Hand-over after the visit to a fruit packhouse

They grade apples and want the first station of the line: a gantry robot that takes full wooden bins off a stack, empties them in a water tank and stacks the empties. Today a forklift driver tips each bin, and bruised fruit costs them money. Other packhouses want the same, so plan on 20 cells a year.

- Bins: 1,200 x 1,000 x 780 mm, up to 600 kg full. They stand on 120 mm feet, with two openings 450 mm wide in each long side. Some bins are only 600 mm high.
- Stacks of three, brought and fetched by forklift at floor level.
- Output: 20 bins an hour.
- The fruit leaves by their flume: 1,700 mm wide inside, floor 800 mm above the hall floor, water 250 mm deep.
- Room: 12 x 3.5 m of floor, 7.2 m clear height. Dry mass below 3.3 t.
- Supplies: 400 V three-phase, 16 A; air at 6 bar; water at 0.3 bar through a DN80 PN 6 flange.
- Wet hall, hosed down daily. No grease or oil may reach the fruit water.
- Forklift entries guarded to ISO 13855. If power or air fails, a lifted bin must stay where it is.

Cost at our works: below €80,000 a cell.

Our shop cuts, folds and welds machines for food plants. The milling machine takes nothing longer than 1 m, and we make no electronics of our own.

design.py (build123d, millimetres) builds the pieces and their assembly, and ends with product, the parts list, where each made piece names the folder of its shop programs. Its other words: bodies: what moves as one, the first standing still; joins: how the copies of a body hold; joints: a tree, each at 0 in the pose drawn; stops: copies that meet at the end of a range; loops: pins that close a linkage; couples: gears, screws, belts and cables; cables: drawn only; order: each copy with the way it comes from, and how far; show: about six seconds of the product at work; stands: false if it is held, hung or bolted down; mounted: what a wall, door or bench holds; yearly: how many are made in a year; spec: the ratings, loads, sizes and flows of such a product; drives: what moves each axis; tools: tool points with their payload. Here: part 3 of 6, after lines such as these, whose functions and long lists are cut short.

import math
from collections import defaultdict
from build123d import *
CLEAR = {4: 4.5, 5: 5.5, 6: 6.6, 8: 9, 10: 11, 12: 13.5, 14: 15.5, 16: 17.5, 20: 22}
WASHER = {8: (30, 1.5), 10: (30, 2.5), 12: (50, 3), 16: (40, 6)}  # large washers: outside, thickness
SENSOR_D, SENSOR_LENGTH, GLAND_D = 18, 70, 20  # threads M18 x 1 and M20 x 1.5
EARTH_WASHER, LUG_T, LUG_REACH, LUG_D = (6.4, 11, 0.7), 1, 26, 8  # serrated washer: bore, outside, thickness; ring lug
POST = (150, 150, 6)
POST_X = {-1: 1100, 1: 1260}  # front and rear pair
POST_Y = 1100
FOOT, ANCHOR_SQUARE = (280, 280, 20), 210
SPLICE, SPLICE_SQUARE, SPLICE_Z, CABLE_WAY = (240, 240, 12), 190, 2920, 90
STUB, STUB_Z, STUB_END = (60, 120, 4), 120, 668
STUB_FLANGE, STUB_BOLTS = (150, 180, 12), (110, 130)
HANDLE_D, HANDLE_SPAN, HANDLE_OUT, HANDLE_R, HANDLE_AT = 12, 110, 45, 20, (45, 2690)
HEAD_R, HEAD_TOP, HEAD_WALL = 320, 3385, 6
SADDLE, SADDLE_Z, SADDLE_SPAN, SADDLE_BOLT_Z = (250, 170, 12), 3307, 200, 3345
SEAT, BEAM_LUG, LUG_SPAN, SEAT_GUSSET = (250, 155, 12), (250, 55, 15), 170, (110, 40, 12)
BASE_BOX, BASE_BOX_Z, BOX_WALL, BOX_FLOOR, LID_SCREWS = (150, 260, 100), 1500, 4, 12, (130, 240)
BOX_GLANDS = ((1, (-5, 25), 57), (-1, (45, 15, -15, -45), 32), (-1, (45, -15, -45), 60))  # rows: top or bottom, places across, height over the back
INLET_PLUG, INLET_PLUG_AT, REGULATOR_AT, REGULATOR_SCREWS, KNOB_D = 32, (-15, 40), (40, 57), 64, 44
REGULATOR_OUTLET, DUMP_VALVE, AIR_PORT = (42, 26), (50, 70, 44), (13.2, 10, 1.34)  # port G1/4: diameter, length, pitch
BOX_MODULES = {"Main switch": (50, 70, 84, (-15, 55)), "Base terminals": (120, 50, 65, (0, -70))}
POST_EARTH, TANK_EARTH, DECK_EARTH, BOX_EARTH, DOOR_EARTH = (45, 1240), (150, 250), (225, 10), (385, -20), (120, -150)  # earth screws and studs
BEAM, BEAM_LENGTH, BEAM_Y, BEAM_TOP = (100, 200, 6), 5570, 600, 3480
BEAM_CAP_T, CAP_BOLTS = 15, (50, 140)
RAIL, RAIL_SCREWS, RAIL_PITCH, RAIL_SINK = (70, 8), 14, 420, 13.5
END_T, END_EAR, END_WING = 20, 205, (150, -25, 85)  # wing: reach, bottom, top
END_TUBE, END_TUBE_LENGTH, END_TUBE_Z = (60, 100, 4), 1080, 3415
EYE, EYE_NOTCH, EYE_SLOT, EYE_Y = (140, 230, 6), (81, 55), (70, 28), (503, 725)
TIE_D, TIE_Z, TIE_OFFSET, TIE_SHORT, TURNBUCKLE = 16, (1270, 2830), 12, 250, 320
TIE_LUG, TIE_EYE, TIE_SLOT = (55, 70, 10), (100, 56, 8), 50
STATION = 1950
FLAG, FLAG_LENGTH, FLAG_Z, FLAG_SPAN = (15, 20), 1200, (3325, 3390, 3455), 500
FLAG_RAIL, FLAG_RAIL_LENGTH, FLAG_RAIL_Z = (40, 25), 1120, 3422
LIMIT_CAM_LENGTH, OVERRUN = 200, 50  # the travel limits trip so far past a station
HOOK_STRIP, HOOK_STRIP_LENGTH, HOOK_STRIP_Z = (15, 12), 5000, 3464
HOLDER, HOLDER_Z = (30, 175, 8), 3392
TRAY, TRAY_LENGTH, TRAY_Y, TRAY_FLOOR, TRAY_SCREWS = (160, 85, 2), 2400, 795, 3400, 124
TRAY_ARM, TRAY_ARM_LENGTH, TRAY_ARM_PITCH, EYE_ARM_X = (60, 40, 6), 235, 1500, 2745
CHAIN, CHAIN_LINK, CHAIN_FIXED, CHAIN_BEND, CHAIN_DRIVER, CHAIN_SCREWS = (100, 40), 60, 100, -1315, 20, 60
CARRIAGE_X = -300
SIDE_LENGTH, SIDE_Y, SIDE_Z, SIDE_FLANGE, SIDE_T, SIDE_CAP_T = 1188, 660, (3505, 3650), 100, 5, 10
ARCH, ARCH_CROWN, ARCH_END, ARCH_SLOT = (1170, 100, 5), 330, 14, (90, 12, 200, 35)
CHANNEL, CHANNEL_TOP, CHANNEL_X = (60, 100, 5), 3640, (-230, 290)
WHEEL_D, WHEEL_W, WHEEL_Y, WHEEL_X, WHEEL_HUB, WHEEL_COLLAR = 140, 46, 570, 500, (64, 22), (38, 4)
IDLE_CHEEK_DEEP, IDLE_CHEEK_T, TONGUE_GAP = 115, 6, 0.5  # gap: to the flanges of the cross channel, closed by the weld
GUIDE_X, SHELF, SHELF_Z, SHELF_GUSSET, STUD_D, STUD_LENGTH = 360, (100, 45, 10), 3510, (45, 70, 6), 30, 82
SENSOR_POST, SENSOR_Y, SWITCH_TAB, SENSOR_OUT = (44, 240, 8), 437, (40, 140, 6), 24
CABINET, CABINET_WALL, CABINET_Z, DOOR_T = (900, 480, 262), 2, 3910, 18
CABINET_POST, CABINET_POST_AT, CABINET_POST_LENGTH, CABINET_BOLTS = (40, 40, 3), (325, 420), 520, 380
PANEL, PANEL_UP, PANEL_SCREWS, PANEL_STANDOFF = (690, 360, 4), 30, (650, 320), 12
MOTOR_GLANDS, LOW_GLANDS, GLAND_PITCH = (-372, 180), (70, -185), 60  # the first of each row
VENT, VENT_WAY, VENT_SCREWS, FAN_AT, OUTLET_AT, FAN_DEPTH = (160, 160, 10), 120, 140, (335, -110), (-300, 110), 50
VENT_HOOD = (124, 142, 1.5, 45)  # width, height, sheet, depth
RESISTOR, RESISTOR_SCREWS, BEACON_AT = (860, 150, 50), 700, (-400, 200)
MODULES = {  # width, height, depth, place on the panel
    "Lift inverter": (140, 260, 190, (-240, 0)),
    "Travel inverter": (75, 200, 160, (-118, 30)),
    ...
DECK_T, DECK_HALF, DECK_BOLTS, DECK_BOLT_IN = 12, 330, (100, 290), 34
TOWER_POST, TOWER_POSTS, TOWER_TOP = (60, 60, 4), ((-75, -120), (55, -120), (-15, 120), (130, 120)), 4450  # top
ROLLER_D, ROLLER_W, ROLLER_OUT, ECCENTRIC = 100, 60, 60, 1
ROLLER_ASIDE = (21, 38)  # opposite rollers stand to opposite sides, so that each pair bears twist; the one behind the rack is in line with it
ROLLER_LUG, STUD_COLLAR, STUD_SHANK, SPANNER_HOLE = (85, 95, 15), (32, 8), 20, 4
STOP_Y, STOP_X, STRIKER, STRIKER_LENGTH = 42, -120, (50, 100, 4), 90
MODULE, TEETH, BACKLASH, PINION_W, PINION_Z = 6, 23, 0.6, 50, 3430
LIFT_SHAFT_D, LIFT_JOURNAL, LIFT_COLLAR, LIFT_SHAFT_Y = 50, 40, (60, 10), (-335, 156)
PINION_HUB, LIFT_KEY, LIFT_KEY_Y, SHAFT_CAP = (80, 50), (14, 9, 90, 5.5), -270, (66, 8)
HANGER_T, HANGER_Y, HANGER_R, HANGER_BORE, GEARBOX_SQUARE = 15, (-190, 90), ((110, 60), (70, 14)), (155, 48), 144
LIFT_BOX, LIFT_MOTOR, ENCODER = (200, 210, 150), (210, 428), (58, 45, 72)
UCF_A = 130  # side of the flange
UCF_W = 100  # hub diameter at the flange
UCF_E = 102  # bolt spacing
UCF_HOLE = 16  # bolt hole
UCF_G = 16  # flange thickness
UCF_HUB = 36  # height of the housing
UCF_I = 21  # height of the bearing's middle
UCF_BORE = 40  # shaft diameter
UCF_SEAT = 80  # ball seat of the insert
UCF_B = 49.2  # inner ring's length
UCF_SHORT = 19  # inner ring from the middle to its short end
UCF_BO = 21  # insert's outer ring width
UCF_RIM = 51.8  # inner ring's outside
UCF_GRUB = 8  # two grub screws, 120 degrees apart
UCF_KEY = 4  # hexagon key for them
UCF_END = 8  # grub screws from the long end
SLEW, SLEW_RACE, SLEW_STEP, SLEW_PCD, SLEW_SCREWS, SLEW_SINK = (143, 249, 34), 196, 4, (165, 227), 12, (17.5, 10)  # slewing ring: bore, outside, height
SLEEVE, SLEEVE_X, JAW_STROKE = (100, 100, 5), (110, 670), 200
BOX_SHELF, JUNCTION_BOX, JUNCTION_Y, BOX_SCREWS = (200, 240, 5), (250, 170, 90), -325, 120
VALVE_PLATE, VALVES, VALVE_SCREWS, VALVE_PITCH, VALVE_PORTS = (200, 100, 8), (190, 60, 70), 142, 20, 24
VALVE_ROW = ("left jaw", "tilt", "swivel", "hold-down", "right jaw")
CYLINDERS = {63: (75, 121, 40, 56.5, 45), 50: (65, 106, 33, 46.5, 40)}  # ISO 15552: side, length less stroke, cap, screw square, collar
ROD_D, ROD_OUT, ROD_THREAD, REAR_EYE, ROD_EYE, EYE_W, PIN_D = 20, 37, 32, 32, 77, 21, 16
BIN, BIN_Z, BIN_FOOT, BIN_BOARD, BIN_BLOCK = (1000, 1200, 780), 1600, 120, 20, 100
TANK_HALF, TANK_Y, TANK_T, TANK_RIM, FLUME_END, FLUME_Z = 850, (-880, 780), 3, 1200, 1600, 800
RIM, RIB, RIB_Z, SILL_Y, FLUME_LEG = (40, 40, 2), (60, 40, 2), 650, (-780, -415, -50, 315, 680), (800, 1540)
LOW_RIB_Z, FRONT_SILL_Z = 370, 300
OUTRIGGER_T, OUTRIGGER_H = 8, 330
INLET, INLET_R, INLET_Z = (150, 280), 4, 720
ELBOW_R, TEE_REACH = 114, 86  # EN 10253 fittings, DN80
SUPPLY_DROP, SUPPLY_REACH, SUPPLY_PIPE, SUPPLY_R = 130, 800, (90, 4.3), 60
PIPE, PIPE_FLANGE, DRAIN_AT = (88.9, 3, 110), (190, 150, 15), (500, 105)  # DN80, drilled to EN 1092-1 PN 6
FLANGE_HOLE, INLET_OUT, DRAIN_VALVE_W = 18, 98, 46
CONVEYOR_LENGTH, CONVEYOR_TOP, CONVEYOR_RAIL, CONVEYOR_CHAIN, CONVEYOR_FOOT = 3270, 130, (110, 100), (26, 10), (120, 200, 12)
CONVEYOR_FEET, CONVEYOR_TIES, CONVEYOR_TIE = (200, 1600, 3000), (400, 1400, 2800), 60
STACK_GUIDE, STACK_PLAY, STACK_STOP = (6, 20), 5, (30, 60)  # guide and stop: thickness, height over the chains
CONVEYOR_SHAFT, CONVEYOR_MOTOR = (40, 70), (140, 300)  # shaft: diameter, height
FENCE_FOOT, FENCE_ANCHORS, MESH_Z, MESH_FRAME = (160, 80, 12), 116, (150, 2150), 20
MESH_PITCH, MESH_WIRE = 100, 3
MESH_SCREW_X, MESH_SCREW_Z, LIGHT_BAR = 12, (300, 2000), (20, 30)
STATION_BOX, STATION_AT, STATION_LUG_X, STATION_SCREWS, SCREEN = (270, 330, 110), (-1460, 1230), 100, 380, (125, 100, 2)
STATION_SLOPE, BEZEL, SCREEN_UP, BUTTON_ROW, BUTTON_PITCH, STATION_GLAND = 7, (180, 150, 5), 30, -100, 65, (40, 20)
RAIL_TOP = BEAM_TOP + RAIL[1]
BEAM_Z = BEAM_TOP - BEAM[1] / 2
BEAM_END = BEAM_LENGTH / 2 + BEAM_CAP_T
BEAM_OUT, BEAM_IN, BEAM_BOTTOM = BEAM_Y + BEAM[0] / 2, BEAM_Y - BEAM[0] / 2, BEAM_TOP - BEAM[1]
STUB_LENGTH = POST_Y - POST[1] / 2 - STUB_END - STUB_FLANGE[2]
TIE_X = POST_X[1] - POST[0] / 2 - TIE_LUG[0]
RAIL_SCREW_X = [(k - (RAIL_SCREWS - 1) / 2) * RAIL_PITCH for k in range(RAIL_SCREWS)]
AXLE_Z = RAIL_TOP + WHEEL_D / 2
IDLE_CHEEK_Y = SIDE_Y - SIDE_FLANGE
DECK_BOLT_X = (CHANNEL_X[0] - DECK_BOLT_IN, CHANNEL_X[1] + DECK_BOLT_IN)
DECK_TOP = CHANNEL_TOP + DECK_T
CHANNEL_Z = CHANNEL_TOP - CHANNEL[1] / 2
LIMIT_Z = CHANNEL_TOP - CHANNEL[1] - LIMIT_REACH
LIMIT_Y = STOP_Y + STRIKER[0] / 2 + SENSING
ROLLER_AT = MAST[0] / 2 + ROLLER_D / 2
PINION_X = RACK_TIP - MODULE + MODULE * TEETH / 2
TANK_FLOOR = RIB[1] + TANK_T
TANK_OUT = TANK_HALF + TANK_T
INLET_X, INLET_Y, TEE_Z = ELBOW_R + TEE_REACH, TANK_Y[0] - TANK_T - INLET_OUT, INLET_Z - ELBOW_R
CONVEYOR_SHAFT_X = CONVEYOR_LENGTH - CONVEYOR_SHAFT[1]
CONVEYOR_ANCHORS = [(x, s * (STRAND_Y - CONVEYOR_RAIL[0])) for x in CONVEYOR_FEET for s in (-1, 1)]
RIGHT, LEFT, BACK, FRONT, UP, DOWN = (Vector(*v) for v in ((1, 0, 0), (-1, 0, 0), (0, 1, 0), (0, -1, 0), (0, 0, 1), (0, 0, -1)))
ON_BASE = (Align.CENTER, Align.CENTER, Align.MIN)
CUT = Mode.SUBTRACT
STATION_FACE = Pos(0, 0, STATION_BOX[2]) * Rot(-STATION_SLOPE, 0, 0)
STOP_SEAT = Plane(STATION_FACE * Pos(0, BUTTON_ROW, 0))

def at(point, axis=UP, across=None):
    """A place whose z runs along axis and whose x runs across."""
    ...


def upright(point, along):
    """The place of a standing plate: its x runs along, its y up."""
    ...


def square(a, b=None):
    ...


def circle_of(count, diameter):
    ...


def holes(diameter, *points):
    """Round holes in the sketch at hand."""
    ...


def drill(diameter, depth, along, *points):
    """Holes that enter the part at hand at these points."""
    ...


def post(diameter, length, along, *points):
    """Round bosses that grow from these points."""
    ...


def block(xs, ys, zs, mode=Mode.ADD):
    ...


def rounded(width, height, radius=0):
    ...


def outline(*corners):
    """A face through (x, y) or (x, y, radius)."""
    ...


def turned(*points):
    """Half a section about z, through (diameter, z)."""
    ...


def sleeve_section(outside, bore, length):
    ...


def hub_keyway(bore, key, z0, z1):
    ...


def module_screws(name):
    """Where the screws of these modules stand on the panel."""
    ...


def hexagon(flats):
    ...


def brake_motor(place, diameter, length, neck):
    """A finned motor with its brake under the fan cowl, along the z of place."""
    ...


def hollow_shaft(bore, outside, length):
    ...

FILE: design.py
def make_lift_output():
    with BuildPart() as output:
        hollow_shaft(LIFT_SHAFT_D, 70, LIFT_BOX[2])
        hub_keyway(LIFT_SHAFT_D, LIFT_KEY, 0, LIFT_BOX[2])
    return output.part


def make_encoder():
    with BuildPart() as encoder:
        with BuildSketch():
            SlotOverall(ENCODER[2] + 14, 30)
            holes(CLEAR[4], *[(s * ENCODER[2] / 2, 0) for s in (-1, 1)])
        extrude(amount=3)
        Cylinder(ENCODER[0] / 2, ENCODER[1], align=ON_BASE)
    return encoder.part


def make_ucf_housing():
    with BuildPart() as housing:
        with BuildSketch():
            RectangleRounded(UCF_A, UCF_A, (UCF_A - UCF_E) / 2)
        extrude(amount=UCF_G)
        fillet(housing.edges().group_by(Axis.Z)[-1], 1.5)
        with Locations((0, 0, UCF_G)):
            Cone(UCF_W / 2 - 0.5, 0.46 * UCF_W, UCF_HUB - UCF_G, align=(Align.CENTER, Align.CENTER, Align.MIN))
        with Locations(Pos(0, 0, (UCF_G + UCF_HUB) / 2 + 1) * Rot(0, 0, -90) * Rot(0, 90, 0)):  # the grease nipple
            Cylinder(3.5, UCF_W / 2 + 4, align=(Align.CENTER, Align.CENTER, Align.MIN))
            Cylinder(2.2, UCF_W / 2 + 8, align=(Align.CENTER, Align.CENTER, Align.MIN))
        with Locations((0, 0, UCF_I)):
            Sphere(UCF_SEAT / 2 + 0.05, mode=Mode.SUBTRACT)  # the insert swivels in this seat
        with Locations((0, 0, UCF_I / 2)):
            Box(UCF_SEAT + 0.1, UCF_BO + 0.6, UCF_I, mode=Mode.SUBTRACT)  # the insert goes in here, turned on edge
        Cylinder(0.42 * UCF_A, 0.7 * UCF_G, mode=Mode.SUBTRACT)  # the back is hollow
        with GridLocations(UCF_E, UCF_E, 2, 2):
            Cylinder(UCF_HOLE / 2, 3 * UCF_G, mode=Mode.SUBTRACT)
    return housing.part


def make_ucf_outer_ring():
    with BuildPart() as ring:
        Sphere(UCF_SEAT / 2)
        Cylinder(UCF_SEAT, UCF_BO, mode=Mode.INTERSECT)
        Cylinder(UCF_RIM / 2 + 0.05, UCF_BO, mode=Mode.SUBTRACT)
        with Locations((0, 0, -UCF_BO / 2), (0, 0, UCF_BO / 2)):
            Cylinder(0.2 * UCF_RIM + 0.3 * UCF_SEAT, 2.4, mode=Mode.SUBTRACT)  # the seals lie a little deep
    return Pos(0, 0, UCF_I) * ring.part


def make_ucf_inner_ring():
    with BuildPart() as ring:
        Cylinder(UCF_RIM / 2, UCF_B, align=(Align.CENTER, Align.CENTER, Align.MIN))
        chamfer(ring.edges().filter_by(GeomType.CIRCLE), 0.6)
        Cylinder(UCF_BORE / 2, 3 * UCF_B, mode=Mode.SUBTRACT)
        for turn in (-100, 20):
            side = Pos(0, 0, UCF_B - UCF_END) * Rot(0, 0, turn) * Pos(UCF_RIM / 2, 0, 0) * Rot(0, 90, 0)
            with Locations(side):
                Cylinder(UCF_GRUB / 2, 1.6, mode=Mode.SUBTRACT)  # a grub screw, just under the surface
            with BuildSketch(Plane(side)):
                RegularPolygon(UCF_KEY / math.sqrt(3), 6)
            extrude(amount=-3, mode=Mode.SUBTRACT)
    return Pos(0, 0, UCF_I - UCF_SHORT) * ring.part


def make_slewing_inner_ring():
    """Stands on z = 0; the screws' heads sink into it."""
    high = SLEW[2] - SLEW_STEP
    with BuildPart() as ring:
        revolve(sleeve_section(SLEW_RACE - 0.1, SLEW[0], high))
        with Locations((0, 0, high)):
            with PolarLocations(SLEW_PCD[0] / 2, SLEW_SCREWS):
                CounterBoreHole(CLEAR[10] / 2, SLEW_SINK[0] / 2, SLEW_SINK[1], high)
    return ring.part


def make_slewing_outer_ring():
    high = SLEW[2] - SLEW_STEP
    with BuildPart() as ring:
        revolve(sleeve_section(SLEW[1], SLEW_RACE, high))
        drill(10, high, UP, *[(u, v, 0) for u, v in circle_of(SLEW_SCREWS, SLEW_PCD[1])])
    return ring.part


def gland_places():
    return [(MOTOR_GLANDS[0], MOTOR_GLANDS[1] - k * GLAND_PITCH) for k in range(3)] + [(LOW_GLANDS[0] + k * GLAND_PITCH, LOW_GLANDS[1]) for k in (*range(6), -1)]


def door_screws():
    return square(CABINET[0] - 30, CABINET[1] - 30)


def vent_screws():
    return [(x + u, y + v) for x, y in (FAN_AT, OUTLET_AT) for u, v in square(VENT_SCREWS)]


def make_enclosure():
    """Lies on its back; y is up when it hangs."""
    (w, h, deep), t = CABINET, CABINET_WALL
    with BuildPart() as box:
        extrude(rounded(w, h, 4), deep)
        block((t - w / 2, w / 2 - t), (t - h / 2, h / 2 - t), (t, deep - 4), CUT)
        block((26 - w / 2, w / 2 - 26), (26 - h / 2, h / 2 - 26), (t, deep), CUT)
        post(16, PANEL_STANDOFF, UP, *[(u, v + PANEL_UP, t) for u, v in square(*PANEL_SCREWS)])
        drill(8, PANEL_STANDOFF, UP, *[(u, v + PANEL_UP, t) for u, v in square(*PANEL_SCREWS)])
        drill(CLEAR[8], t, UP, *[(u, v, 0) for u, v in square(2 * CABINET_POST_AT[1], CABINET_BOLTS)])
        drill(GLAND_D, t, UP, *[(u, v, 0) for u, v in gland_places()])
        post(14, 10, DOWN, *[(u, v, deep) for u, v in door_screws()])
        drill(6, 9, DOWN, *[(u, v, deep) for u, v in door_screws()])
        post(6, 14, UP, (*BOX_EARTH, t))
        drill(CLEAR[6], t, FRONT, *[(s * RESISTOR_SCREWS / 2, h / 2, RESISTOR[1] / 2) for s in (-1, 1)])
        drill(GLAND_D, t, FRONT, (BEACON_AT[0], h / 2, BEACON_AT[1]), (0, h / 2, RESISTOR[1] / 2))
    return box.part


def make_door():
    with BuildPart() as door:
        extrude(rounded(*CABINET[:2], 4), DOOR_T)
        block((26 - CABINET[0] / 2, CABINET[0] / 2 - 26), (26 - CABINET[1] / 2, CABINET[1] / 2 - 26), (0, DOOR_T - CABINET_WALL), CUT)
        drill(CLEAR[6], DOOR_T, UP, *[(u, v, 0) for u, v in door_screws()])
        for u, v in (FAN_AT, OUTLET_AT):
            extrude(Pos(u, v) * rounded(VENT_WAY + 1, VENT_WAY + 1), DOOR_T, mode=CUT)
        post(8, 10, DOWN, *[(u, v, DOOR_T) for u, v in vent_screws()])
        drill(4, 8, DOWN, *[(u, v, DOOR_T) for u, v in vent_screws()])
        post(6, 14, DOWN, (*DOOR_EARTH, DOOR_T - CABINET_WALL))
    return door.part


def make_vent(depth):
    """A louvre on the door, z = 0, with its duct behind; the deep one holds a fan."""
    with BuildPart() as vent:
        with BuildSketch():
            RectangleRounded(*VENT[:2], 6)
            with GridLocations(0, 14, 1, 8):
                Rectangle(VENT_WAY - 12, 9, mode=CUT)
            holes(CLEAR[4], *square(VENT_SCREWS))
        extrude(amount=VENT[2])
        with BuildSketch():
            Rectangle(VENT_WAY, VENT_WAY)
            Circle(VENT_WAY / 2 - 3, mode=CUT)
            if depth == FAN_DEPTH:
                Circle(22)
                with PolarLocations(38, 5):
                    Rectangle(42, 4)
        extrude(amount=-depth)
    return vent.part


def make_vent_hood():
    """Its flange bears on a louvre at z = 0, under the louvre's own screws; the air passes through its open lower end."""
    w, h, t, deep = VENT_HOOD
    a, low = w / 2, w / 2 - h
    with BuildPart() as hood:
        with BuildSketch():
            RectangleRounded(*VENT[:2], 6)
            holes(CLEAR[4], *square(VENT_SCREWS))
        extrude(amount=t)
        block((-a, a), (low, a), (0, deep))
        block((t - a, a - t), (low, a - t), (t, deep - t), CUT)
        block((5 - a, a - 5), (5 - a, a - 5), (0, t), CUT)
    return hood.part


def make_module(name):
    """A module on its two screw ears, with a row of terminals on the step at each end."""
    w, h, deep = (MODULES | BOX_MODULES)[name][:3]
    with BuildPart() as module:
        Box(w, h, 0.6 * deep, align=ON_BASE)
        if name == "Main switch":
            post(KNOB_D, 16, UP, (0, 0, deep))
            block((-6, 6), (-20, 20), (deep, deep + 32))
        Box(w, 0.6 * h, deep, align=ON_BASE)
        Box(16, h + 26, 3, align=ON_BASE)
        drill(CLEAR[4], 3, UP, *[(0, s * (h / 2 + 7), 0) for s in (-1, 1)])
        with Locations((0, 0, 0.6 * deep)):
            with GridLocations(12, 0.8 * h, int(w // 13), 2):
                Cylinder(3, 8, mode=CUT)
    return module.part


def make_resistor():
    with BuildPart() as hood:
        Box(*RESISTOR, align=ON_BASE)
        fillet(hood.edges().group_by(Axis.Z)[-1], 4)
        drill(6, 14, UP, *[(s * RESISTOR_SCREWS / 2, 0, 0) for s in (-1, 1)])
        drill(GLAND_D, 10, UP, (0, 0, 0))
    return hood.part


def make_beacon():
    with BuildPart() as tower:
        revolve(turned((0, -9), (GLAND_D, -9), (GLAND_D, 0), (56, 0), (56, 10), (25, 18), (25, 100), (66, 125), (66, 190), (0, 190)))
    return tower.part


def make_beacon_lamp():
    with BuildPart() as lamp:
        Cylinder(33, 55, align=ON_BASE)
    return lamp.part


def make_junction_box():
    with BuildPart() as box:
        extrude(rounded(*JUNCTION_BOX[:2], 10), JUNCTION_BOX[2])
        extrude(Pos(0, 0, JUNCTION_BOX[2] - 22) * rounded(JUNCTION_BOX[0] + 4, JUNCTION_BOX[1] + 4, 12), 22)
        for s in (-1, 1):
            post(22, 22, RIGHT * s, *[(s * JUNCTION_BOX[0] / 2, k * 45, 35) for k in (-1, 0, 1)])
        drill(6, 14, UP, *[(s * BOX_SCREWS / 2, 0, 0) for s in (-1, 1)])
    return box.part


def make_valve_island():
    """On its back; each valve has two ports. The two tilt cylinders share one, so that they push alike, and so do the hold-downs."""
    w, h, deep = VALVES
    with BuildPart() as island:
        Box(VALVE_SCREWS + 20, h, 25, align=ON_BASE)
        with GridLocations(VALVE_PITCH, 0, len(VALVE_ROW), 1):
            Box(18, h + 30, deep - 15, align=ON_BASE)
        with Locations((0, 0, 30)):
            with GridLocations(0, 2 * 26, 1, 2):
                Box(w, 26, 24, align=ON_BASE)
        with Locations((0, 0, deep - 15)):
            with GridLocations(VALVE_PITCH, VALVE_PORTS, len(VALVE_ROW), 2):
                Cylinder(7, 15, align=ON_BASE)
        drill(CLEAR[6], 25, UP, *[(s * VALVE_SCREWS / 2, 0, 0) for s in (-1, 1)])
    return island.part


def eye(z):
    with Locations(at((0, 0, z), RIGHT)):
        Cylinder(19, EYE_W)
        Cylinder(PIN_D / 2 + 0.02, EYE_W, mode=CUT)


def make_cylinder(bore, stroke, hinged):
    """ISO 15552: the front face is z = 0, the ports face +y. A hinged one has a rear eye."""
    side, dead, cap, screws, collar = CYLINDERS[bore]
    length = dead + stroke
    with BuildPart() as barrel:
        for z in (-cap, -length):
            extrude(Pos(0, 0, z) * rounded(side, side, side / 10), cap)
        with BuildSketch(Plane.XY.offset(-cap)):
            RectangleRounded(side - 3, side - 3, side / 8)
            with PolarLocations(side / 2 - 1.5, 4):
                Rectangle(6, 5, mode=CUT)
        extrude(amount=2 * cap - length)
        post(collar, 27, UP, (0, 0, 0))
        post(16, 14, BACK, (0, side / 2, -cap / 2), (0, side / 2, cap / 2 - length))
        drill(bore, length - 2 * cap, DOWN, (0, 0, -cap))
        drill(ROD_D + 0.2, cap + 27, DOWN, (0, 0, 27))
        if hinged:
            block((-EYE_W / 2, EYE_W / 2), (-19, 19), (-length - REAR_EYE, -length))
            eye(-length - REAR_EYE)
        else:
            post(collar, 4, DOWN, (0, 0, -length))
            drill(8, 18, UP, *[(u, v, -length) for u, v in square(screws)])
    return barrel.part


def make_piston_rod(bore, stroke, hinged):
    """Drawn in. A hinged one carries its rod eye and lock nut."""
    _, dead, cap, _, _ = CYLINDERS[bore]
    low = cap - dead - stroke
    with BuildPart() as rod:
        post(bore - 0.2, dead - 2 * cap, UP, (0, 0, low))
        post(ROD_D, ROD_OUT - low, UP, (0, 0, low))
        if hinged:
            extrude(Pos(0, 0, ROD_OUT) * hexagon(18), 20)
            post(18, ROD_EYE - 12, UP, (0, 0, ROD_OUT))
            eye(ROD_OUT + ROD_EYE)
        else:
            post(16, ROD_THREAD, UP, (0, 0, ROD_OUT))
    return rod.part


def lugged_box(w, h, deep, lug_x, span):
    extrude(rounded(w, h, 10), deep)
    block((lug_x - 12, lug_x + 12), (-span / 2 - 10, span / 2 + 10), (0, 4))
    drill(CLEAR[6], 4, UP, *[(lug_x, s * span / 2, 0) for s in (-1, 1)])


def regulator_screws():
    return [Vector(BASE_BOX[0] / 2, REGULATOR_AT[0], REGULATOR_AT[1] + s * REGULATOR_SCREWS / 2) for s in (-1, 1)]


def box_glands():
    """For each: its place on the box's wall, and the way out."""
    return [(Vector(u, end * BASE_BOX[1] / 2, z), BACK * end) for end, places, z in BOX_GLANDS for u in places]


def make_base_box():
    """Lies on its back; y is up when it hangs."""
    (w, h, deep), t = BASE_BOX, BOX_WALL
    with BuildPart() as box:
        lugged_box(w, h, deep, 0, h + 24)
        extrude(Pos(0, 0, BOX_FLOOR) * rounded(w - 2 * t, h - 2 * t, 6), deep, mode=CUT)
        post(16, deep, UP, *[(u, v, 0) for u, v in square(*LID_SCREWS)])
        drill(4, 11, DOWN, *[(u, v, deep) for u, v in square(*LID_SCREWS)])
        drill(4, 11, DOWN, *[(u, v, BOX_FLOOR) for name in BOX_MODULES for u, v in module_screws(name)])
        post(10, 13, LEFT, *regulator_screws())
        drill(4, 11, LEFT, *regulator_screws())
        drill(INLET_PLUG, t, RIGHT, (-w / 2, *INLET_PLUG_AT))
        for point, way in box_glands():
            drill(GLAND_D, t, -way, point)
    return box.part


def make_box_lid():
    with BuildPart() as lid:
        with BuildSketch():
            RectangleRounded(*BASE_BOX[:2], 10)
            holes(CLEAR[4], *square(*LID_SCREWS))
            holes(KNOB_D + 1, BOX_MODULES["Main switch"][3])
        extrude(amount=BOX_WALL)
    return lid.part


def make_mains_plug():  # IEC 60309, 16 A, five pins
    with BuildPart() as plug:
        revolve(turned((0, -12), (INLET_PLUG, -12), (INLET_PLUG, 0), (66, 0), (66, 30), (56, 34), (56, 70), (51, 70), (51, 33), (0, 33)))
        post(5, 33, UP, *[(u, v, 33) for u, v in circle_of(5, 26.5)])
    return plug.part

def make_filter_regulator():
    """Its bracket bears on z = 0; y is up."""
    with BuildPart() as regulator:
        extrude(rounded(REGULATOR_SCREWS + 14, 40, 4), 4)
        drill(CLEAR[4], 4, UP, *[(s * REGULATOR_SCREWS / 2, 0, 0) for s in (-1, 1)])
        block((-22, 22), (-22, 22), (4, 48))
        post(40, 100, FRONT, (0, -22, 26))
        post(22, REGULATOR_OUTLET[0] - 22, BACK, (0, 22, REGULATOR_OUTLET[1]))
        drill(AIR_PORT[0], AIR_PORT[1] + 3, FRONT, (0, *REGULATOR_OUTLET))
        post(34, 22, UP, (0, 0, 48))
    return regulator.part


def make_dump_valve():
    """Stands on the regulator's outlet at y = 0, with its coils on one side and its silencer on the next."""
    w, h, deep = DUMP_VALVE
    with BuildPart() as valve:
        block((-w / 2, w / 2), (0, h), (-deep / 2, deep / 2))
        post(*AIR_PORT[:2], FRONT, (0, 0, 0))
        post(16, 14, BACK, (0, h, 0))
        post(22, 40, UP, (0, 0.3 * h, deep / 2), (0, 0.7 * h, deep / 2))
        post(24, 45, LEFT, (-w / 2, h / 2, 0))
    return valve.part


def pipe_bend(outside, wall, radius, start=0):
    """A quarter turn from along z, at the height start, to along x."""
    with BuildPart() as bend:
        with BuildSketch(Plane.XY.offset(start)):
            Circle(outside / 2)
            Circle(outside / 2 - wall, mode=CUT)
        revolve(axis=Axis((radius, 0, start), BACK), revolution_arc=90)
    return bend.part


def make_pipe_elbow():
    return pipe_bend(*PIPE[:2], ELBOW_R)


def make_pipe_tee():
    with BuildPart() as tee:
        for feature, d in ((post, PIPE[0]), (drill, PIPE[0] - 2 * PIPE[1])):
            feature(d, 2 * TEE_REACH, RIGHT, (-TEE_REACH, 0, 0))
            feature(d - 0.2, TEE_REACH, UP, (0, 0, 0))
    return tee.part


def make_supply_bend():  # the pump's line beyond it belongs to the grading line
    """Its flange is z = 0; the pipe leaves along x."""
    (d, wall), neck = SUPPLY_PIPE, SUPPLY_DROP - SUPPLY_R
    with BuildPart() as bend:
        post(PIPE_FLANGE[0], PIPE_FLANGE[2], UP, (0, 0, 0))
        post(d + 16, neck, UP, (0, 0, 0))
        add(pipe_bend(d, wall, SUPPLY_R, neck))
        post(d, SUPPLY_REACH - SUPPLY_R, RIGHT, (SUPPLY_R, 0, SUPPLY_DROP))
        drill(d - 2 * wall, neck, UP, (0, 0, 0))
        drill(d - 2 * wall, SUPPLY_REACH - SUPPLY_R, RIGHT, (SUPPLY_R, 0, SUPPLY_DROP))
        drill(FLANGE_HOLE, PIPE_FLANGE[2], UP, *[(u, v, 0) for u, v in square(PIPE_FLANGE[1] / math.sqrt(2))])
    return bend.part


def make_drain_valve():  # lug type, DN80, drilled to EN 1092-1 PN 6
    """Shut. Its face on the flange is z = 0; y is up."""
    bore, w, lugs = PIPE[0] - 2 * PIPE[1], DRAIN_VALVE_W, circle_of(4, PIPE_FLANGE[1])
    with BuildPart() as valve:
        Cylinder(66, w, align=ON_BASE)
        post(34, w, UP, *[(u, v, 0) for u, v in lugs])
        post(30, 75, BACK, (0, 85, w / 2))
        block((-20, 200), (160, 172), (w / 2 - 12, w / 2 + 12))
        drill(bore, w / 2 - 4, UP, (0, 0, 0), (0, 0, w / 2 + 4))
        drill(16, w, UP, *[(u, v, 0) for u, v in lugs])
    return valve.part


def make_station():
    """A desk with a sloped face; the key switch and the reset button stand beside the stop button."""
    w, h, deep = STATION_BOX
    with BuildPart() as box:
        lugged_box(w, h, 2 * deep, STATION_LUG_X, STATION_SCREWS)
        split(bisect_by=Plane(STATION_FACE), keep=Keep.BOTTOM)
        post(28, 12, STOP_SEAT.z_dir, *[STOP_SEAT.origin + RIGHT * (s * BUTTON_PITCH) for s in (-1, 1)])
        drill(22, 30, -STOP_SEAT.z_dir, STOP_SEAT.origin)
        post(GLAND_D, 24, FRONT, (STATION_GLAND[0], -h / 2, STATION_GLAND[1]))
    return box.part


def make_screen_bezel():
    with BuildPart() as bezel:
        extrude(rounded(*BEZEL[:2], 6), BEZEL[2])
        extrude(Pos(0, 0, BEZEL[2]) * rounded(SCREEN[0] + 0.4, SCREEN[1] + 0.4), -SCREEN[2], mode=CUT)
    return bezel.part


def make_screen():
    with BuildPart() as glass:
        Box(*SCREEN, align=ON_BASE)
    return glass.part


def make_stop_button():
    with BuildPart() as button:
        revolve(turned((0, -20), (22, -20), (22, 0), (30, 0), (30, 16), (40, 18), (40, 28), (30, 33), (0, 33)))
    return button.part


def make_light_bar():
    a = (MESH_SCREW_Z[1] - MESH_SCREW_Z[0]) / 2
    with BuildPart() as bar:
        Box(LIGHT_BAR[0], 2 * a + 40, LIGHT_BAR[1], align=ON_BASE)
        drill(CLEAR[6], LIGHT_BAR[1], UP, (0, -a, 0), (0, a, 0))
    return bar.part


def make_mesh_panel(bay):
    """Hangs clear of the floor, which is y = 0, between two posts that are bay apart."""
    a, (z0, z1), f = bay / 2 - MESH_SCREW_X + MESH_FRAME / 2, MESH_Z, MESH_FRAME
    across, up = int((2 * a - 2 * f) // MESH_PITCH), int((z1 - z0 - 3 * f) / 2 // MESH_PITCH)
    w, h = 2 * a - 2 * f, (z1 - z0 - 3 * f) / 2
    middles = [(0, (z0 + z1) / 2 + s * (h + f) / 2) for s in (-1, 1)]
    with BuildPart() as panel:
        with BuildSketch():
            with Locations((0, (z0 + z1) / 2)):
                Rectangle(2 * a, z1 - z0)
            with Locations(*middles):
                Rectangle(w, h, mode=CUT)
            holes(CLEAR[6], *[(s * (a - f / 2), z) for s in (-1, 1) for z in MESH_SCREW_Z])
        extrude(amount=f)
        with Locations(*[(u, v, f / 2 + MESH_WIRE) for u, v in middles]):
            with GridLocations(w / across, 0, across - 1, 1):
                Box(MESH_WIRE, h, MESH_WIRE)
        with Locations(*[(u, v, f / 2 - 0.5) for u, v in middles]):
            with GridLocations(0, h / up, 1, up - 1):
                Box(w, MESH_WIRE, MESH_WIRE)
    return panel.part


def make_conveyor_frame():
    """On the floor, along x from its stop. The guides keep a stack on the runway's middle, the stop under the gripper."""
    (w, h), top, (t, lip) = CONVEYOR_RAIL, CONVEYOR_TOP - CONVEYOR_CHAIN[1], STACK_GUIDE
    guide, (stop, high), foot = BIN[0] / 2 + STACK_PLAY, STACK_STOP, CONVEYOR_FOOT
    with BuildPart() as frame:
        for s in (-1, 1):
            block((0, CONVEYOR_LENGTH), (s * (guide - w), s * guide), (top - h, top))
            block((0, CONVEYOR_LENGTH), (s * guide, s * (guide + t)), (top - h, CONVEYOR_TOP + lip))
            block((-stop, 0), (s * (guide - w), s * (guide + t)), (top - h, CONVEYOR_TOP + high))
            post(18, 30, BACK * -s, (2 * stop, s * (guide - w), top - 20))
            for x in CONVEYOR_FEET:
                block((x - foot[0] / 2, x + foot[0] / 2), (s * (guide - foot[1]), s * guide), (0, foot[2]))
                block((x - foot[0] / 2, x + foot[0] / 2), (s * (guide - w), s * guide), (0, top - h))
        for x in CONVEYOR_TIES:
            block((x - CONVEYOR_TIE / 2, x + CONVEYOR_TIE / 2), (w - guide, guide - w), (top - h, top - h + CONVEYOR_TIE))
        drill(CLEAR[12], foot[2], UP, *[(x, y, 0) for x, y in CONVEYOR_ANCHORS])
        drill(CONVEYOR_SHAFT[0] + 0.1, 2 * guide, BACK, (CONVEYOR_SHAFT_X, -guide, CONVEYOR_SHAFT[1]))
    return frame.part


def make_conveyor_chain():  # only the upper run is drawn, without its links
    with BuildPart() as chain:
        block((20, CONVEYOR_LENGTH - 20), (-CONVEYOR_CHAIN[0] / 2, CONVEYOR_CHAIN[0] / 2), (-CONVEYOR_CHAIN[1], 0))
    return chain.part


def make_conveyor_shaft():
    with BuildPart() as shaft:
        Cylinder(CONVEYOR_SHAFT[0] / 2, BIN[0] + 2 * STACK_PLAY - 1)
    return shaft.part


def make_conveyor_gearmotor():
    """Origin on the shaft, which it hangs on; a strut takes its torque to the nearest cross member."""
    a, reach = CONVEYOR_SHAFT[1] - 8, CONVEYOR_SHAFT_X - CONVEYOR_TIES[-1] - CONVEYOR_TIE / 2
    with BuildPart() as case:
        extrude(Plane.XZ * rounded(2 * a, 2 * a, 25), a, both=True)
        brake_motor(at((-a, 0, 4), LEFT), CONVEYOR_MOTOR[0], CONVEYOR_MOTOR[1] - 20, 20)
        block((-a - 170, -a - 50), (CONVEYOR_MOTOR[0] / 2 - 20, CONVEYOR_MOTOR[0] / 2 + 60), (-45, 45))
        block((-a + 10, -a + 40), (-a - 40, -a), (-40, -10))
        block((-reach, -a + 40), (-a - 50, -a - 40), (-40, -10))
        drill(CONVEYOR_SHAFT[0] + 0.1, 2 * a, BACK, (0, -a, 0))
    return case.part


def make_bin():
    (a, b), h, t, k = (v / 2 for v in BIN[:2]), BIN[2], BIN_BOARD, BIN_BLOCK
    with BuildPart() as crate:
        block((-a, a), (-b, b), (BIN_FOOT, h))
        inside = outline(*[(sx * u, sy * v) for sx, sy in ((1, 1), (-1, 1), (-1, -1), (1, -1)) for u, v in ((a - t, b - t - 70), (a - t - 70, b - t))[::sx * sy]])
        extrude(Pos(0, 0, BIN_FOOT + t) * inside, h, mode=CUT)
        with BuildSketch(*[Plane.XY.offset(BIN_FOOT + n * (h - BIN_FOOT) / 4) for n in (1, 2, 3)]):
            Rectangle(2 * a, 2 * b)
            Rectangle(2 * a - 8, 2 * b - 8, mode=CUT)
        extrude(amount=5, mode=CUT)
        with GridLocations(2 * a - k, 2 * b - k, 2, 2):
            Box(k, k, BIN_FOOT, align=ON_BASE)
        with GridLocations(2 * a - k, 0, 2, 1):
            Box(k, k, BIN_FOOT, align=ON_BASE)
            Box(k, 2 * b, t, align=ON_BASE)
    return crate.part


# ---------------------------------------------------------------- where each copy goes, in the order of assembly
PLACES, BODIES, JOINS, ORDER, JOINTS, COUPLES, LOOPS = defaultdict(list), defaultdict(list), [], [], [], [], []
BODIES["frame"], LUG_ENDS = [], []


class Group:
    """What is built aside and then goes on as one. Its points count from origin."""

    count = defaultdict(int)

    def __init__(self, name, body, origin=(0, 0, 0)):
        Group.count[name] += 1
        self.name, self.body, self.origin, self.steps = f"{name} {Group.count[name]}", body, Vector(origin), []

    def copy(self, piece, place, body=None):
        PLACES[piece].append(Pos(self.origin) * place)
        name = f"{piece}-{len(PLACES[piece])}"
        BODIES[body or self.body].append(name)
        return name

    def step(self, names, *moves):
        """moves: the way out from their place, in straight lines."""
        way = {"path": [list(m) for m in moves]} if len(moves) > 1 else {"from": list(moves[0].normalized()), "travel": round(moves[0].length)} if moves else {}
        self.steps.append({"put": names, **way})

    def put(self, piece, place, *moves, body=None, **joins):
        name = self.copy(piece, place, body)
        self.step([name], *moves)
        JOINS.extend([name, other, how] for how, others in joins.items() for other in others)
        return name

    def put_all(self, piece, places, *moves):
        names = [self.copy(piece, place) for place in places]
        self.step(names, *moves)
        return names

    def put_unit(self, parts, *moves):
        names = [self.copy(*part) for part in parts]
        self.step(names, *moves)
        return names

    def add(self, group, *moves):
        ORDER.append({"group": group.name, "steps": group.steps})
        self.step(["@" + group.name], *moves)

    def screws(self, piece, way, points, grip=None, then=()):
        """Heads bear at points and look along way; with a grip, each gets a lock nut. then: the further way out of the last of them."""
        size, length = map(int, piece.rpartition("M")[2].split("x"))
        self.put_all(piece, [at(p, way) for p in points], way * (length + 2), *(() if grip else then))
        if grip:
            self.nuts(size, -way, [Vector(p) - way * grip for p in points], length - grip + 2, then)

    def nuts(self, size, way, points, travel=26, then=()):
        self.put_all(f"Nut M{size}", [at(p, way) for p in points], way * travel, *then)

    def keep(self, size, point, way, length=None):
        """A large washer and a screw on the end of a pin."""
        self.put(f"Washer M{size}", at(point, way), way * 10)
        self.screws(f"Bolt M{size}x{length or 2 * size}", way, [Vector(point) + way * WASHER[size][1]])

    def earth(self, point, way, *leads):
        """An earth point on bare metal: serrated washer, a ring lug for each lead, and a screw that holds nothing else."""
        self.put("Serrated washer", at(point, way), way * 40)
        seats = [Vector(point) + way * (EARTH_WASHER[2] + k * LUG_T) for k in range(len(leads) + 1)]
        for seat, lead in zip(seats, leads):
            self.put("Earth lug", at(seat, way, lead), way * 40)
            LUG_ENDS.append(seat + lead * LUG_REACH + way * (LUG_D / 2))
        self.screws("Cap screw M6x10", way, seats[-1:])

    def bearing(self, number, place, inner_body, outer_body, *moves):
        return self.put_unit([(f"Inner ring {number}", place, inner_body), (f"Outer ring {number}", place, outer_body)], *moves)


def hinge(name, on, point, axis, **more):
    JOINTS.append({"name": name, "type": "hinge", "on": on, "moves": name, "at": list(point), "axis": list(axis), **more})


def slide(name, on, moves, point, axis, low, high, **more):
    JOINTS.append({"name": name, "type": "slide", "on": on, "moves": moves, "at": list(point), "axis": list(axis), "range": [low, high], **more})


def rolls(name, point, axis, drive, wheel, track):
    hinge(name, "carriage", point, axis)
    COUPLES.append({"follows": name, "drive": drive, "between": [wheel, track], "friction": True})


CARRIAGE = Vector(CARRIAGE_X, 0, 0)
JAWS_OPEN = {"left jaw": JAW_STROKE, "right jaw": JAW_STROKE}  # at work both cradles swing together, with the jaws shut; one can swing alone only when the other has let go of the bin
TOWER_LEVELS = (("Deck-1", CHANNEL_TOP, DOWN), ("Top plate-1", TOWER_TOP + DECK_T, UP))
CORNERS = [(sx, sy) for sy in (-1, 1) for sx in (-1, 1)]


def fit_inlet(g, box):
    """The pump's water comes up through a tee, and two elbows lead it into the inlet box."""
    elbows = [g.put("Pipe elbow", at((s * INLET_X, INLET_Y, INLET_Z), DOWN, LEFT * s), FRONT * 200, weld=[box]) for s in (-1, 1)]
    tee = g.put("Pipe tee", at((0, INLET_Y, TEE_Z), DOWN), FRONT * 200, weld=elbows)
    face, t = Vector(0, INLET_Y, TEE_Z - TEE_REACH - PIPE_FLANGE[2]), PIPE_FLANGE[2]
    g.put("Pipe flange", at(face + UP * (t / 2), DOWN) * Rot(0, 0, 45), FRONT * 240, weld=[tee])
    g.put("Supply bend", at(face, DOWN, LEFT), FRONT * 240)
    for s in (-1, 1):
        points = [face + Vector(u, v, 0) for u, v in square(PIPE_FLANGE[1] / math.sqrt(2)) if u * s > 0]
        g.put_all("Bolt M16x50", [at(p + DOWN * t, DOWN) for p in points], DOWN * 52, RIGHT * (s * 120), FRONT * 300)
        g.nuts(16, UP, [p + UP * t for p in points], 21, [RIGHT * (s * 80), FRONT * 300])


def build_tank():
    g, (y0, y1), t = Group("tank", "frame"), TANK_Y, TANK_T
    middle, half = (y0 + y1) / 2, (y1 - y0) / 4
    floor = [g.put("Tank floor", at((0, middle - half, TANK_FLOOR - t / 2)))]
    floor.append(g.put("Tank floor", at((0, middle + half, TANK_FLOOR - t / 2)), UP * 50, weld=floor[:1]))
    for y, under in zip(SILL_Y, (floor[:1], floor[:1], floor, floor[1:], floor[1:])):
        g.put("Tank sill", at((0, y, RIB[1] / 2), RIGHT), DOWN * 60, weld=under)
    front = g.put("Tank front", upright((0, y0 - t / 2, 0), RIGHT), FRONT * 50, weld=floor[:1])
    back = g.put("Tank back", upright((0, y1 + t / 2, (RIB[1] + FLUME_Z - t) / 2), RIGHT), BACK * 50, weld=floor[1:])
    flume = g.put("Flume floor", at((0, (y1 + FLUME_END) / 2, FLUME_Z - t / 2)), UP * 450, weld=[back])
    sill = g.put("Tank sill", at((0, FLUME_LEG[1], FLUME_Z - t - RIB[1] / 2), RIGHT), BACK * 120, weld=[flume])
    for y, z, way, wall in ((y0, FRONT_SILL_Z, FRONT, front), (y1, LOW_RIB_Z, BACK, back)):
        g.put("Tank sill", at(Vector(0, y, z) + way * (t + RIB[0] / 2), RIGHT), way * 1000, weld=[wall])
    g.put("Tank sill", at((0, y0 - t - RIB[1] / 2, RIB_Z), RIGHT, UP), FRONT * 200, weld=[front])
    rim_y, rim_z = y0 - t - RIM[0] / 2, TANK_RIM - RIM[1] / 2
    rim = g.put("Front rim", at((0, rim_y, rim_z), RIGHT, FRONT), FRONT * 60, weld=[front])
    box = g.put("Inlet box", at((0, y0 - t - INLET[0], INLET_Z + INLET[1] / 2), RIGHT, DOWN), FRONT * 200, weld=[front])
    for s in (-1, 1):
        out = RIGHT * s
        g.put("Flume leg", at((s * FLUME_LEG[0], FLUME_LEG[1], 0), UP, BACK), BACK * 120, weld=[sill])
        g.put("Inlet end", at((s * (TANK_HALF - 1.5 * t), y0 - t - INLET[0], INLET_Z + INLET[1] / 2), RIGHT, DOWN), out * 60, weld=[box, front])
        side = g.put("Tank side", upright((s * (TANK_HALF + t / 2), 0, 0), BACK), UP * 1250, weld=[*floor, front, back, flume])
        g.put("Side rim", at((s * (TANK_OUT + RIM[0] / 2), rim_y, rim_z), BACK, out), UP * 60, weld=[side, rim])
        for z in (RIB_Z, LOW_RIB_Z):
            g.put("Tank rib", at((s * (TANK_OUT + RIB[1] / 2), y0, z), BACK, UP), out * 60, weld=[side])
        for sy, piece in ((-1, "Front outrigger"), (1, "Rear outrigger")):
            g.put(piece, upright((s * TANK_OUT, sy * (STUB_END - OUTRIGGER_T / 2), 0), out), out * 400, weld=[side])
    fit_inlet(g, box)
    neck = Vector(DRAIN_AT[0], y0 - t - PIPE[2], DRAIN_AT[1])
    pipe = g.put("Pipe stub", at(neck + BACK * PIPE[2], FRONT), FRONT * 220, weld=[front])
    g.put("Pipe flange", at(neck + FRONT * (PIPE_FLANGE[2] / 2), FRONT), FRONT * 240, weld=[pipe])
    g.put("Drain valve", at(neck + FRONT * PIPE_FLANGE[2], FRONT), FRONT * 200)
    for u, v in circle_of(4, PIPE_FLANGE[1]):
        g.put("Bolt M16x40", at(neck + Vector(u, 0, v), BACK), BACK * 42, Vector(-v, 0, u) * 1.5 + Vector(u, 0, v), FRONT * 300)
    return g


def build_post(sx, sy):
    g, inward = Group("post", "frame", (sx * POST_X[sy], sy * POST_Y, 0)), BACK * -sy
    foot = g.put("Foot plate", at((0, 0, FOOT[2] / 2)))
    tube = g.put("Post", at((0, 0, FOOT[2])), UP * 50, weld=[foot])
    g.put("Splice flange", at((0, 0, SPLICE_Z - SPLICE[2] / 2)), UP * 50, weld=[tube])
    face = inward * (POST[1] / 2) + UP * STUB_Z
    stub = g.put("Stub", at(face, inward), inward * 100, weld=[tube])
    g.put("Stub flange", upright(face + inward * (STUB_LENGTH + STUB_FLANGE[2] / 2), RIGHT), inward * 50, weld=[stub])
    g.put("Handle", at((HANDLE_AT[0], sy * POST[1] / 2, HANDLE_AT[1]), -inward, UP), inward * -100, weld=[tube])
    for z, s in zip(TIE_Z, (-sx, sx)) if sy > 0 else ():
        g.put("Tie lug", upright((sx * (TIE_X - POST_X[1]), s * TIE_OFFSET + (TIE_EYE[2] + TIE_LUG[2]) / 2, z), RIGHT * -sx), RIGHT * (-sx * 100), weld=[tube])
    return g


def build_head(sx, sy):
    g, inward = Group("curved head", "frame", (sx * POST_X[sy], sy * POST_Y, 0)), BACK * -sy
    edge, base, inset = inward * (-POST[1] / 2), SPLICE_Z + SPLICE[2], POST[1] - HEAD_WALL
    cheek = RIGHT * ((POST[0] - HEAD_WALL) / 2) + edge + UP * base
    flange = g.put("Splice flange", at((0, 0, base - SPLICE[2] / 2)))
    first = g.put("Head cheek", upright(cheek, inward), RIGHT * 60, weld=[flange])
    strips = [g.put(piece, upright(edge + inward * k + UP * (HEAD_TOP - k), inward), LEFT * 200, weld=[flange, first]) for piece, k in (("Outer strip", 0), ("Inner strip", inset))]
    second = g.put("Head cheek", upright(cheek + LEFT * (POST[0] - HEAD_WALL), inward), LEFT * 60, weld=[flange, *strips])
    face = inward * (POST_Y - BEAM_OUT)
    saddle = g.put("Saddle", upright(face - inward * (SADDLE[2] / 2) + UP * SADDLE_Z, RIGHT), inward * 50, weld=[first, second, *strips])
    seat = g.put("Seat", at(face + UP * (BEAM_BOTTOM - SEAT[2] / 2), UP, inward.cross(UP)), inward * 50, weld=[saddle])
    g.put("Seat gusset", upright(face + UP * (BEAM_BOTTOM - SEAT[2]), inward), inward * 170, weld=[saddle, seat])
    return g


def tray_arms():
    return [s * TRAY_LENGTH / 2 + k * TRAY_ARM_PITCH / 2 for s in (-1, 1) for k in (-1, 1)]


def build_beam(sy):
    g, inward = Group("beam", "frame"), BACK * -sy
    tube = g.put("Rear beam" if sy > 0 else "Front beam", at((0, sy * BEAM_Y, BEAM_Z), RIGHT))
    for s in (-1, 1):
        g.put("Beam cap", upright((s * (BEAM_END - BEAM_CAP_T / 2), sy * BEAM_Y, BEAM_Z), BACK), RIGHT * (s * 50), weld=[tube])
        g.put("Beam lug", at((s * POST_X[sy], sy * BEAM_IN, BEAM_BOTTOM + BEAM_LUG[2] / 2), UP, inward.cross(UP)), inward * 80, weld=[tube])
        for k in (-1, 1):
            g.put("Crush tube", at((s * POST_X[sy] + k * SADDLE_SPAN / 2, sy * BEAM_Y, SADDLE_BOLT_Z), BACK), inward * -120, weld=[tube])
    g.put("Hook strip", at((0, sy * (BEAM_IN - HOOK_STRIP[0] / 2), HOOK_STRIP_Z), RIGHT), inward * 80, weld=[tube])
    if sy < 0:
        for s, x in zip((-1, 1), DECK_BOLT_X):
            g.put("Limit cam", at((x + s * (STATION + OVERRUN + LIMIT_CAM_LENGTH / 2), FLAG_RAIL[0] / 2 - BEAM_IN, LIMIT_Z), RIGHT), inward * 80, weld=[tube])
    else:
        for k in (-1, 0, 1):
            g.put("Flag rail", at((k * STATION, BEAM_IN - FLAG_RAIL[0] / 2, FLAG_RAIL_Z), RIGHT), FRONT * 80, weld=[tube])
        for x in tray_arms():
            g.put("Tray arm", at((x, BEAM_OUT, TRAY_FLOOR - TRAY[2] - TRAY_ARM[1] / 2), BACK, LEFT), BACK * 250, weld=[tube])
        for s in (-1, 1):
            top = END_TUBE_Z + END_TUBE[1] / 2
            arm = g.put("Tray arm", at((s * EYE_ARM_X, BEAM_OUT, top - TRAY_ARM[1] / 2), BACK, LEFT), BACK * 250, weld=[tube])
            g.put("Lifting eye", upright((s * EYE_ARM_X, EYE_Y[1], top), RIGHT), UP * 100, weld=[arm])
    g.put("Rail", at((0, sy * BEAM_Y, BEAM_TOP + RAIL[1] / 2), RIGHT), UP * 200)
    g.screws("Sunk screw M6x16", UP, [(x, sy * BEAM_Y, RAIL_TOP) for x in RAIL_SCREW_X])
    return g


def build_end(s):
    g, out = Group("end frame", "frame"), RIGHT * s
    tube = g.put("End tube", at((s * (BEAM_END - END_TUBE[0] / 2), 0, END_TUBE_Z), BACK))
    for sy in (-1, 1):
        g.put("End plate", upright((s * (BEAM_END + END_T / 2), sy * BEAM_Y, BEAM_Z), BACK * -sy), out * 50, weld=[tube])
    g.put("Lifting eye", upright((s * (BEAM_END + (END_T - END_TUBE[0]) / 2), EYE_Y[0], END_TUBE_Z + END_TUBE[1] / 2), RIGHT), UP * 250, weld=[tube])
    ears = [Vector(s * BEAM_END, sy * BEAM_Y, BEAM_Z + END_EAR) for sy in (-1, 1)]
    g.put_all("End buffer", [at(p, -out) for p in ears], out * -120)
    g.nuts(10, out, [p + out * END_T for p in ears])
    return g


def tie_pins(s):
    return [Vector(k * s * TIE_X, POST_Y + s * TIE_OFFSET, z) for k, z in zip((-1, 1), TIE_Z)]


def build_tie(s):
    g, (low, high) = Group("tie rod", "frame"), tie_pins(s)
    way = (high - low).normalized()
    flat = way.cross(BACK)
    first = g.put("Tie eye", at(low, BACK, way))
    short = g.put("Short tie rod", at(low + way * TIE_SLOT, way, flat), way * 80, weld=[first])
    buckle = g.put("Turnbuckle", at(low + way * (TIE_SLOT + TIE_SHORT), way, flat), way * 80, weld=[short])
    long = g.put("Long tie rod", at(low + way * (TIE_SLOT + TIE_SHORT + TURNBUCKLE), way, flat), way * 80, weld=[buckle])
    g.put("Tie eye", at(high, BACK, -way), way * 80, weld=[long])
    return g


def build_portal(site):
    site.add(build_tank())
    for sx, sy in CORNERS:
        x, y, out = sx * POST_X[sy], sy * POST_Y, BACK * sy
        site.add(build_post(sx, sy), out * 1000)
        site.screws("Bolt M12x40", out, [(x + u, sy * (STUB_END + STUB_FLANGE[2]), STUB_Z + v) for u, v in square(*STUB_BOLTS)], STUB_FLANGE[2] + OUTRIGGER_T)
        site.put_all("Post anchor", [at((x + u, y + v, FOOT[2])) for u, v in square(ANCHOR_SQUARE)], UP * 130)
        site.add(build_head(sx, sy), UP * 500)
        site.screws("Bolt M16x50", UP, [(x + u, y + v, SPLICE_Z + SPLICE[2]) for u, v in square(SPLICE_SQUARE)], 2 * SPLICE[2])
    for sy in (-1, 1):
        site.add(build_beam(sy), UP * 300)
        heads = [(s * POST_X[sy], k / 2) for s in (-1, 1) for k in (-1, 1)]
        site.screws("Bolt M12x45", UP, [(x + k * LUG_SPAN, sy * (BEAM_IN - BEAM_LUG[1] / 2), BEAM_BOTTOM + BEAM_LUG[2]) for x, k in heads], BEAM_LUG[2] + SEAT[2])
        site.screws("Bolt M16x140", BACK * sy, [(x + k * SADDLE_SPAN, sy * (BEAM_OUT + SADDLE[2]), SADDLE_BOLT_Z) for x, k in heads], BEAM[0] + SADDLE[2])
    for s in (1, -1):
        site.add(build_end(s), RIGHT * (s * 200))
        site.screws("Bolt M12x35", RIGHT * s, [(s * (BEAM_END + END_T), sy * BEAM_Y + u, BEAM_Z + v) for sy in (-1, 1) for u, v in square(*CAP_BOLTS)])
        site.add(build_tie(s), FRONT * 300)
        site.put_all("Bolt M16x40", [at(p + FRONT * (TIE_EYE[2] / 2), FRONT) for p in tie_pins(s)], FRONT * 150)
        site.nuts(16, BACK, [p + BACK * (TIE_EYE[2] / 2 + TIE_LUG[2]) for p in tie_pins(s)], 150)
    face = BEAM_IN - FLAG_RAIL[0] - HOLDER[2]
    holders = [(k * STATION + n * FLAG_SPAN, z) for k, z in zip((-1, 0, 1), FLAG_Z) for n in (-1, 0, 1)]
    site.put_all("Flag holder", [upright((x, face + HOLDER[2] / 2, HOLDER_Z), RIGHT) for x, _ in holders], FRONT * 100)
    site.screws("Cap screw M8x20", FRONT, [(x, face, FLAG_RAIL_Z) for x, _ in holders])
    site.put_all("Flag bar", [at((x, face - FLAG[0] / 2, z), RIGHT) for x, z in holders[1::3]], FRONT * 100)
    site.screws("Cap screw M6x25", FRONT, [(x, face - FLAG[0], z) for x, z in holders])
    for s in (-1, 1):
        site.put("Tray", at((s * TRAY_LENGTH / 2, TRAY_Y, TRAY_FLOOR - TRAY[2]), RIGHT), UP * 300)
    site.screws("Cap screw M6x10", UP, [(x, TRAY_Y + s * TRAY_SCREWS / 2, TRAY_FLOOR) for x in tray_arms() for s in (-1, 1)])


def box_point(u, v, deep):
    return Vector(POST_X[1] - u, POST_Y + POST[1] / 2 + deep, BASE_BOX_Z + v)


def fit_base_box(site):
    g, (w, h, deep) = Group("base box", "frame"), BASE_BOX
    g.put("Base box", at(box_point(0, 0, 0), BACK, LEFT))
    for name, (*_, (u, v)) in BOX_MODULES.items():
        g.put(name, at(box_point(u, v, BOX_FLOOR), BACK, LEFT), BACK * 150)
    g.screws("Cap screw M4x12", BACK, [box_point(u, v, BOX_FLOOR + 3) for name in BOX_MODULES for u, v in module_screws(name)], then=[BACK * 120])
    g.put("Mains plug", at(box_point(-w / 2, *INLET_PLUG_AT), RIGHT), RIGHT * 30)
    air, place = Group("air service", "frame"), upright(box_point(w / 2, *REGULATOR_AT), FRONT)
    air.put("Filter regulator", place)
    air.put("Dump valve", place * Pos(0, *REGULATOR_OUTLET), UP * 50)
    g.add(air, LEFT * 30)
    g.screws("Cap screw M4x12", LEFT, [box_point(*p) + LEFT * 4 for p in regulator_screws()], then=[LEFT * 80])
    site.add(g, BACK * 450)
    site.screws("Cap screw M6x10", BACK, [box_point(0, s * (h / 2 + 12), 4) for s in (-1, 1)])
    for point, way in box_glands():
        site.put("Gland", at(box_point(*point), UP * way.Y), UP * (12 * way.Y), BACK * 450)
    site.put("Box lid", at(box_point(0, 0, deep), BACK, LEFT), BACK * 350)
    site.screws("Cap screw M4x12", BACK, [box_point(u, v, deep + BOX_WALL) for u, v in square(*LID_SCREWS)])
    site.earth((POST_X[1] + POST_EARTH[0], POST_Y + POST[1] / 2, POST_EARTH[1]), BACK, UP, DOWN)
    site.earth((TANK_OUT + TANK_EARTH[0], STUB_END, TANK_EARTH[1]), BACK, RIGHT)


def build_carriage_frame(g):
    sides = {-1: g.put("Front side", upright((0, -SIDE_Y, SIDE_Z[1]), BACK))}
    channels = [g.put("Cross channel", at((x, 0, CHANNEL_Z), axis, UP), BACK * 150, weld=[sides[-1]]) for x, axis in zip(CHANNEL_X, (FRONT, BACK))]
    sides[1] = g.put("Rear side", upright((0, SIDE_Y, SIDE_Z[1]), FRONT), BACK * 150, weld=channels)
    for sy, side in sides.items():
        out = BACK * sy
        g.put("Bearing boss", at((-WHEEL_X, sy * (SIDE_Y - SIDE_T), AXLE_Z), -out), DOWN * 130, weld=[side])
        caps = [g.put("Side cap", upright((s * (SIDE_LENGTH + SIDE_CAP_T) / 2, sy * SIDE_Y, SIDE_Z[1]), -out), RIGHT * (s * 50), weld=[side]) for s in (-1, 1)]
        g.put("Idle cheek", upright((WHEEL_X, sy * (IDLE_CHEEK_Y + IDLE_CHEEK_T / 2), AXLE_Z), RIGHT), out * -40, RIGHT * 100, weld=[side, caps[1], channels[1]])
        for x in (-GUIDE_X, GUIDE_X):
            shelf = g.put("Guide shelf", at((x, sy * SIDE_Y, SHELF_Z + SHELF[2] / 2), UP, out.cross(UP)), out * 80, weld=[side])
            for s in (-1, 1):
                g.put("Guide gusset", upright((x + s * (SHELF[0] / 2 - 8), sy * SIDE_Y, SHELF_Z + SHELF[2]), out), out * 80, weld=[side, shelf])
    g.put("Arch", upright((0, 2 * SIDE_T + ARCH[2] / 2 - SIDE_Y, SIDE_Z[1]), RIGHT), UP * 120, weld=[sides[-1]])
    g.put("Chain driver", at((CHAIN_DRIVER, IDLE_CHEEK_Y, SIDE_Z[1] + TRAY_ARM[1] / 2), BACK, LEFT), UP * 120, weld=[sides[1]])
    g.put("Sensor post", upright((DECK_BOLT_X[0], SENSOR_Y, CHANNEL_TOP - CHANNEL[1]), RIGHT), DOWN * 80, weld=channels[:1])
    for s in (-1, 1):
        upright_tube = g.put("Cabinet post", at((CABINET_POST_AT[0], s * CABINET_POST_AT[1], CHANNEL_TOP)), UP * 120, weld=channels[1:])
        for k in (-1, 1):
            g.put("Post sleeve", at((CABINET_POST_AT[0], s * CABINET_POST_AT[1], CABINET_Z + k * CABINET_BOLTS / 2), RIGHT), RIGHT * 350, weld=[upright_tube])


def mast_rollers():
    """For each: the plate that it stands on, the way up from that, the roller's middle on the plate, and the way from lug to roller."""
    near, far = ROLLER_ASIDE
    seats = [((-near, -ROLLER_AT), RIGHT), ((far, ROLLER_AT), RIGHT), ((-ROLLER_AT, -far), BACK), ((ROLLER_AT, near), FRONT)]
    return [(plate, rise, Vector(x, y, z), axis) for plate, z, rise in TOWER_LEVELS for (x, y), axis in seats]


def build_tower():
    g = Group("tower", "carriage", CARRIAGE)
    deck = g.put("Deck", at((0, 0, DECK_TOP - DECK_T / 2)))
    posts = [g.put("Tower post", at((x, y, DECK_TOP)), UP * 850, weld=[deck]) for x, y in TOWER_POSTS]
    g.put("Top plate", at((0, 0, TOWER_TOP + DECK_T / 2)), UP * 50, weld=posts)
    for plate, rise, middle, axis in mast_rollers():
        g.put("Roller lug", at(middle - axis * (ROLLER_W / 2 + STUD_COLLAR[1] + ROLLER_LUG[2] / 2), axis, rise.cross(axis)), rise * 120, weld=[plate])
    for plate, z, rise in TOWER_LEVELS:
        g.put("Switch tab", at((STOP_X, LIMIT_Y + SENSOR_OUT + SWITCH_TAB[2] / 2, z), BACK, RIGHT * rise.Z), rise * 120, weld=[plate])
    for piece, y in zip(("Gearbox hanger", "Bearing hanger"), HANGER_Y):
        g.put(piece, upright((PINION_X, y + HANGER_T / 2, PINION_Z), RIGHT), DOWN * 350, weld=[deck])
    return g
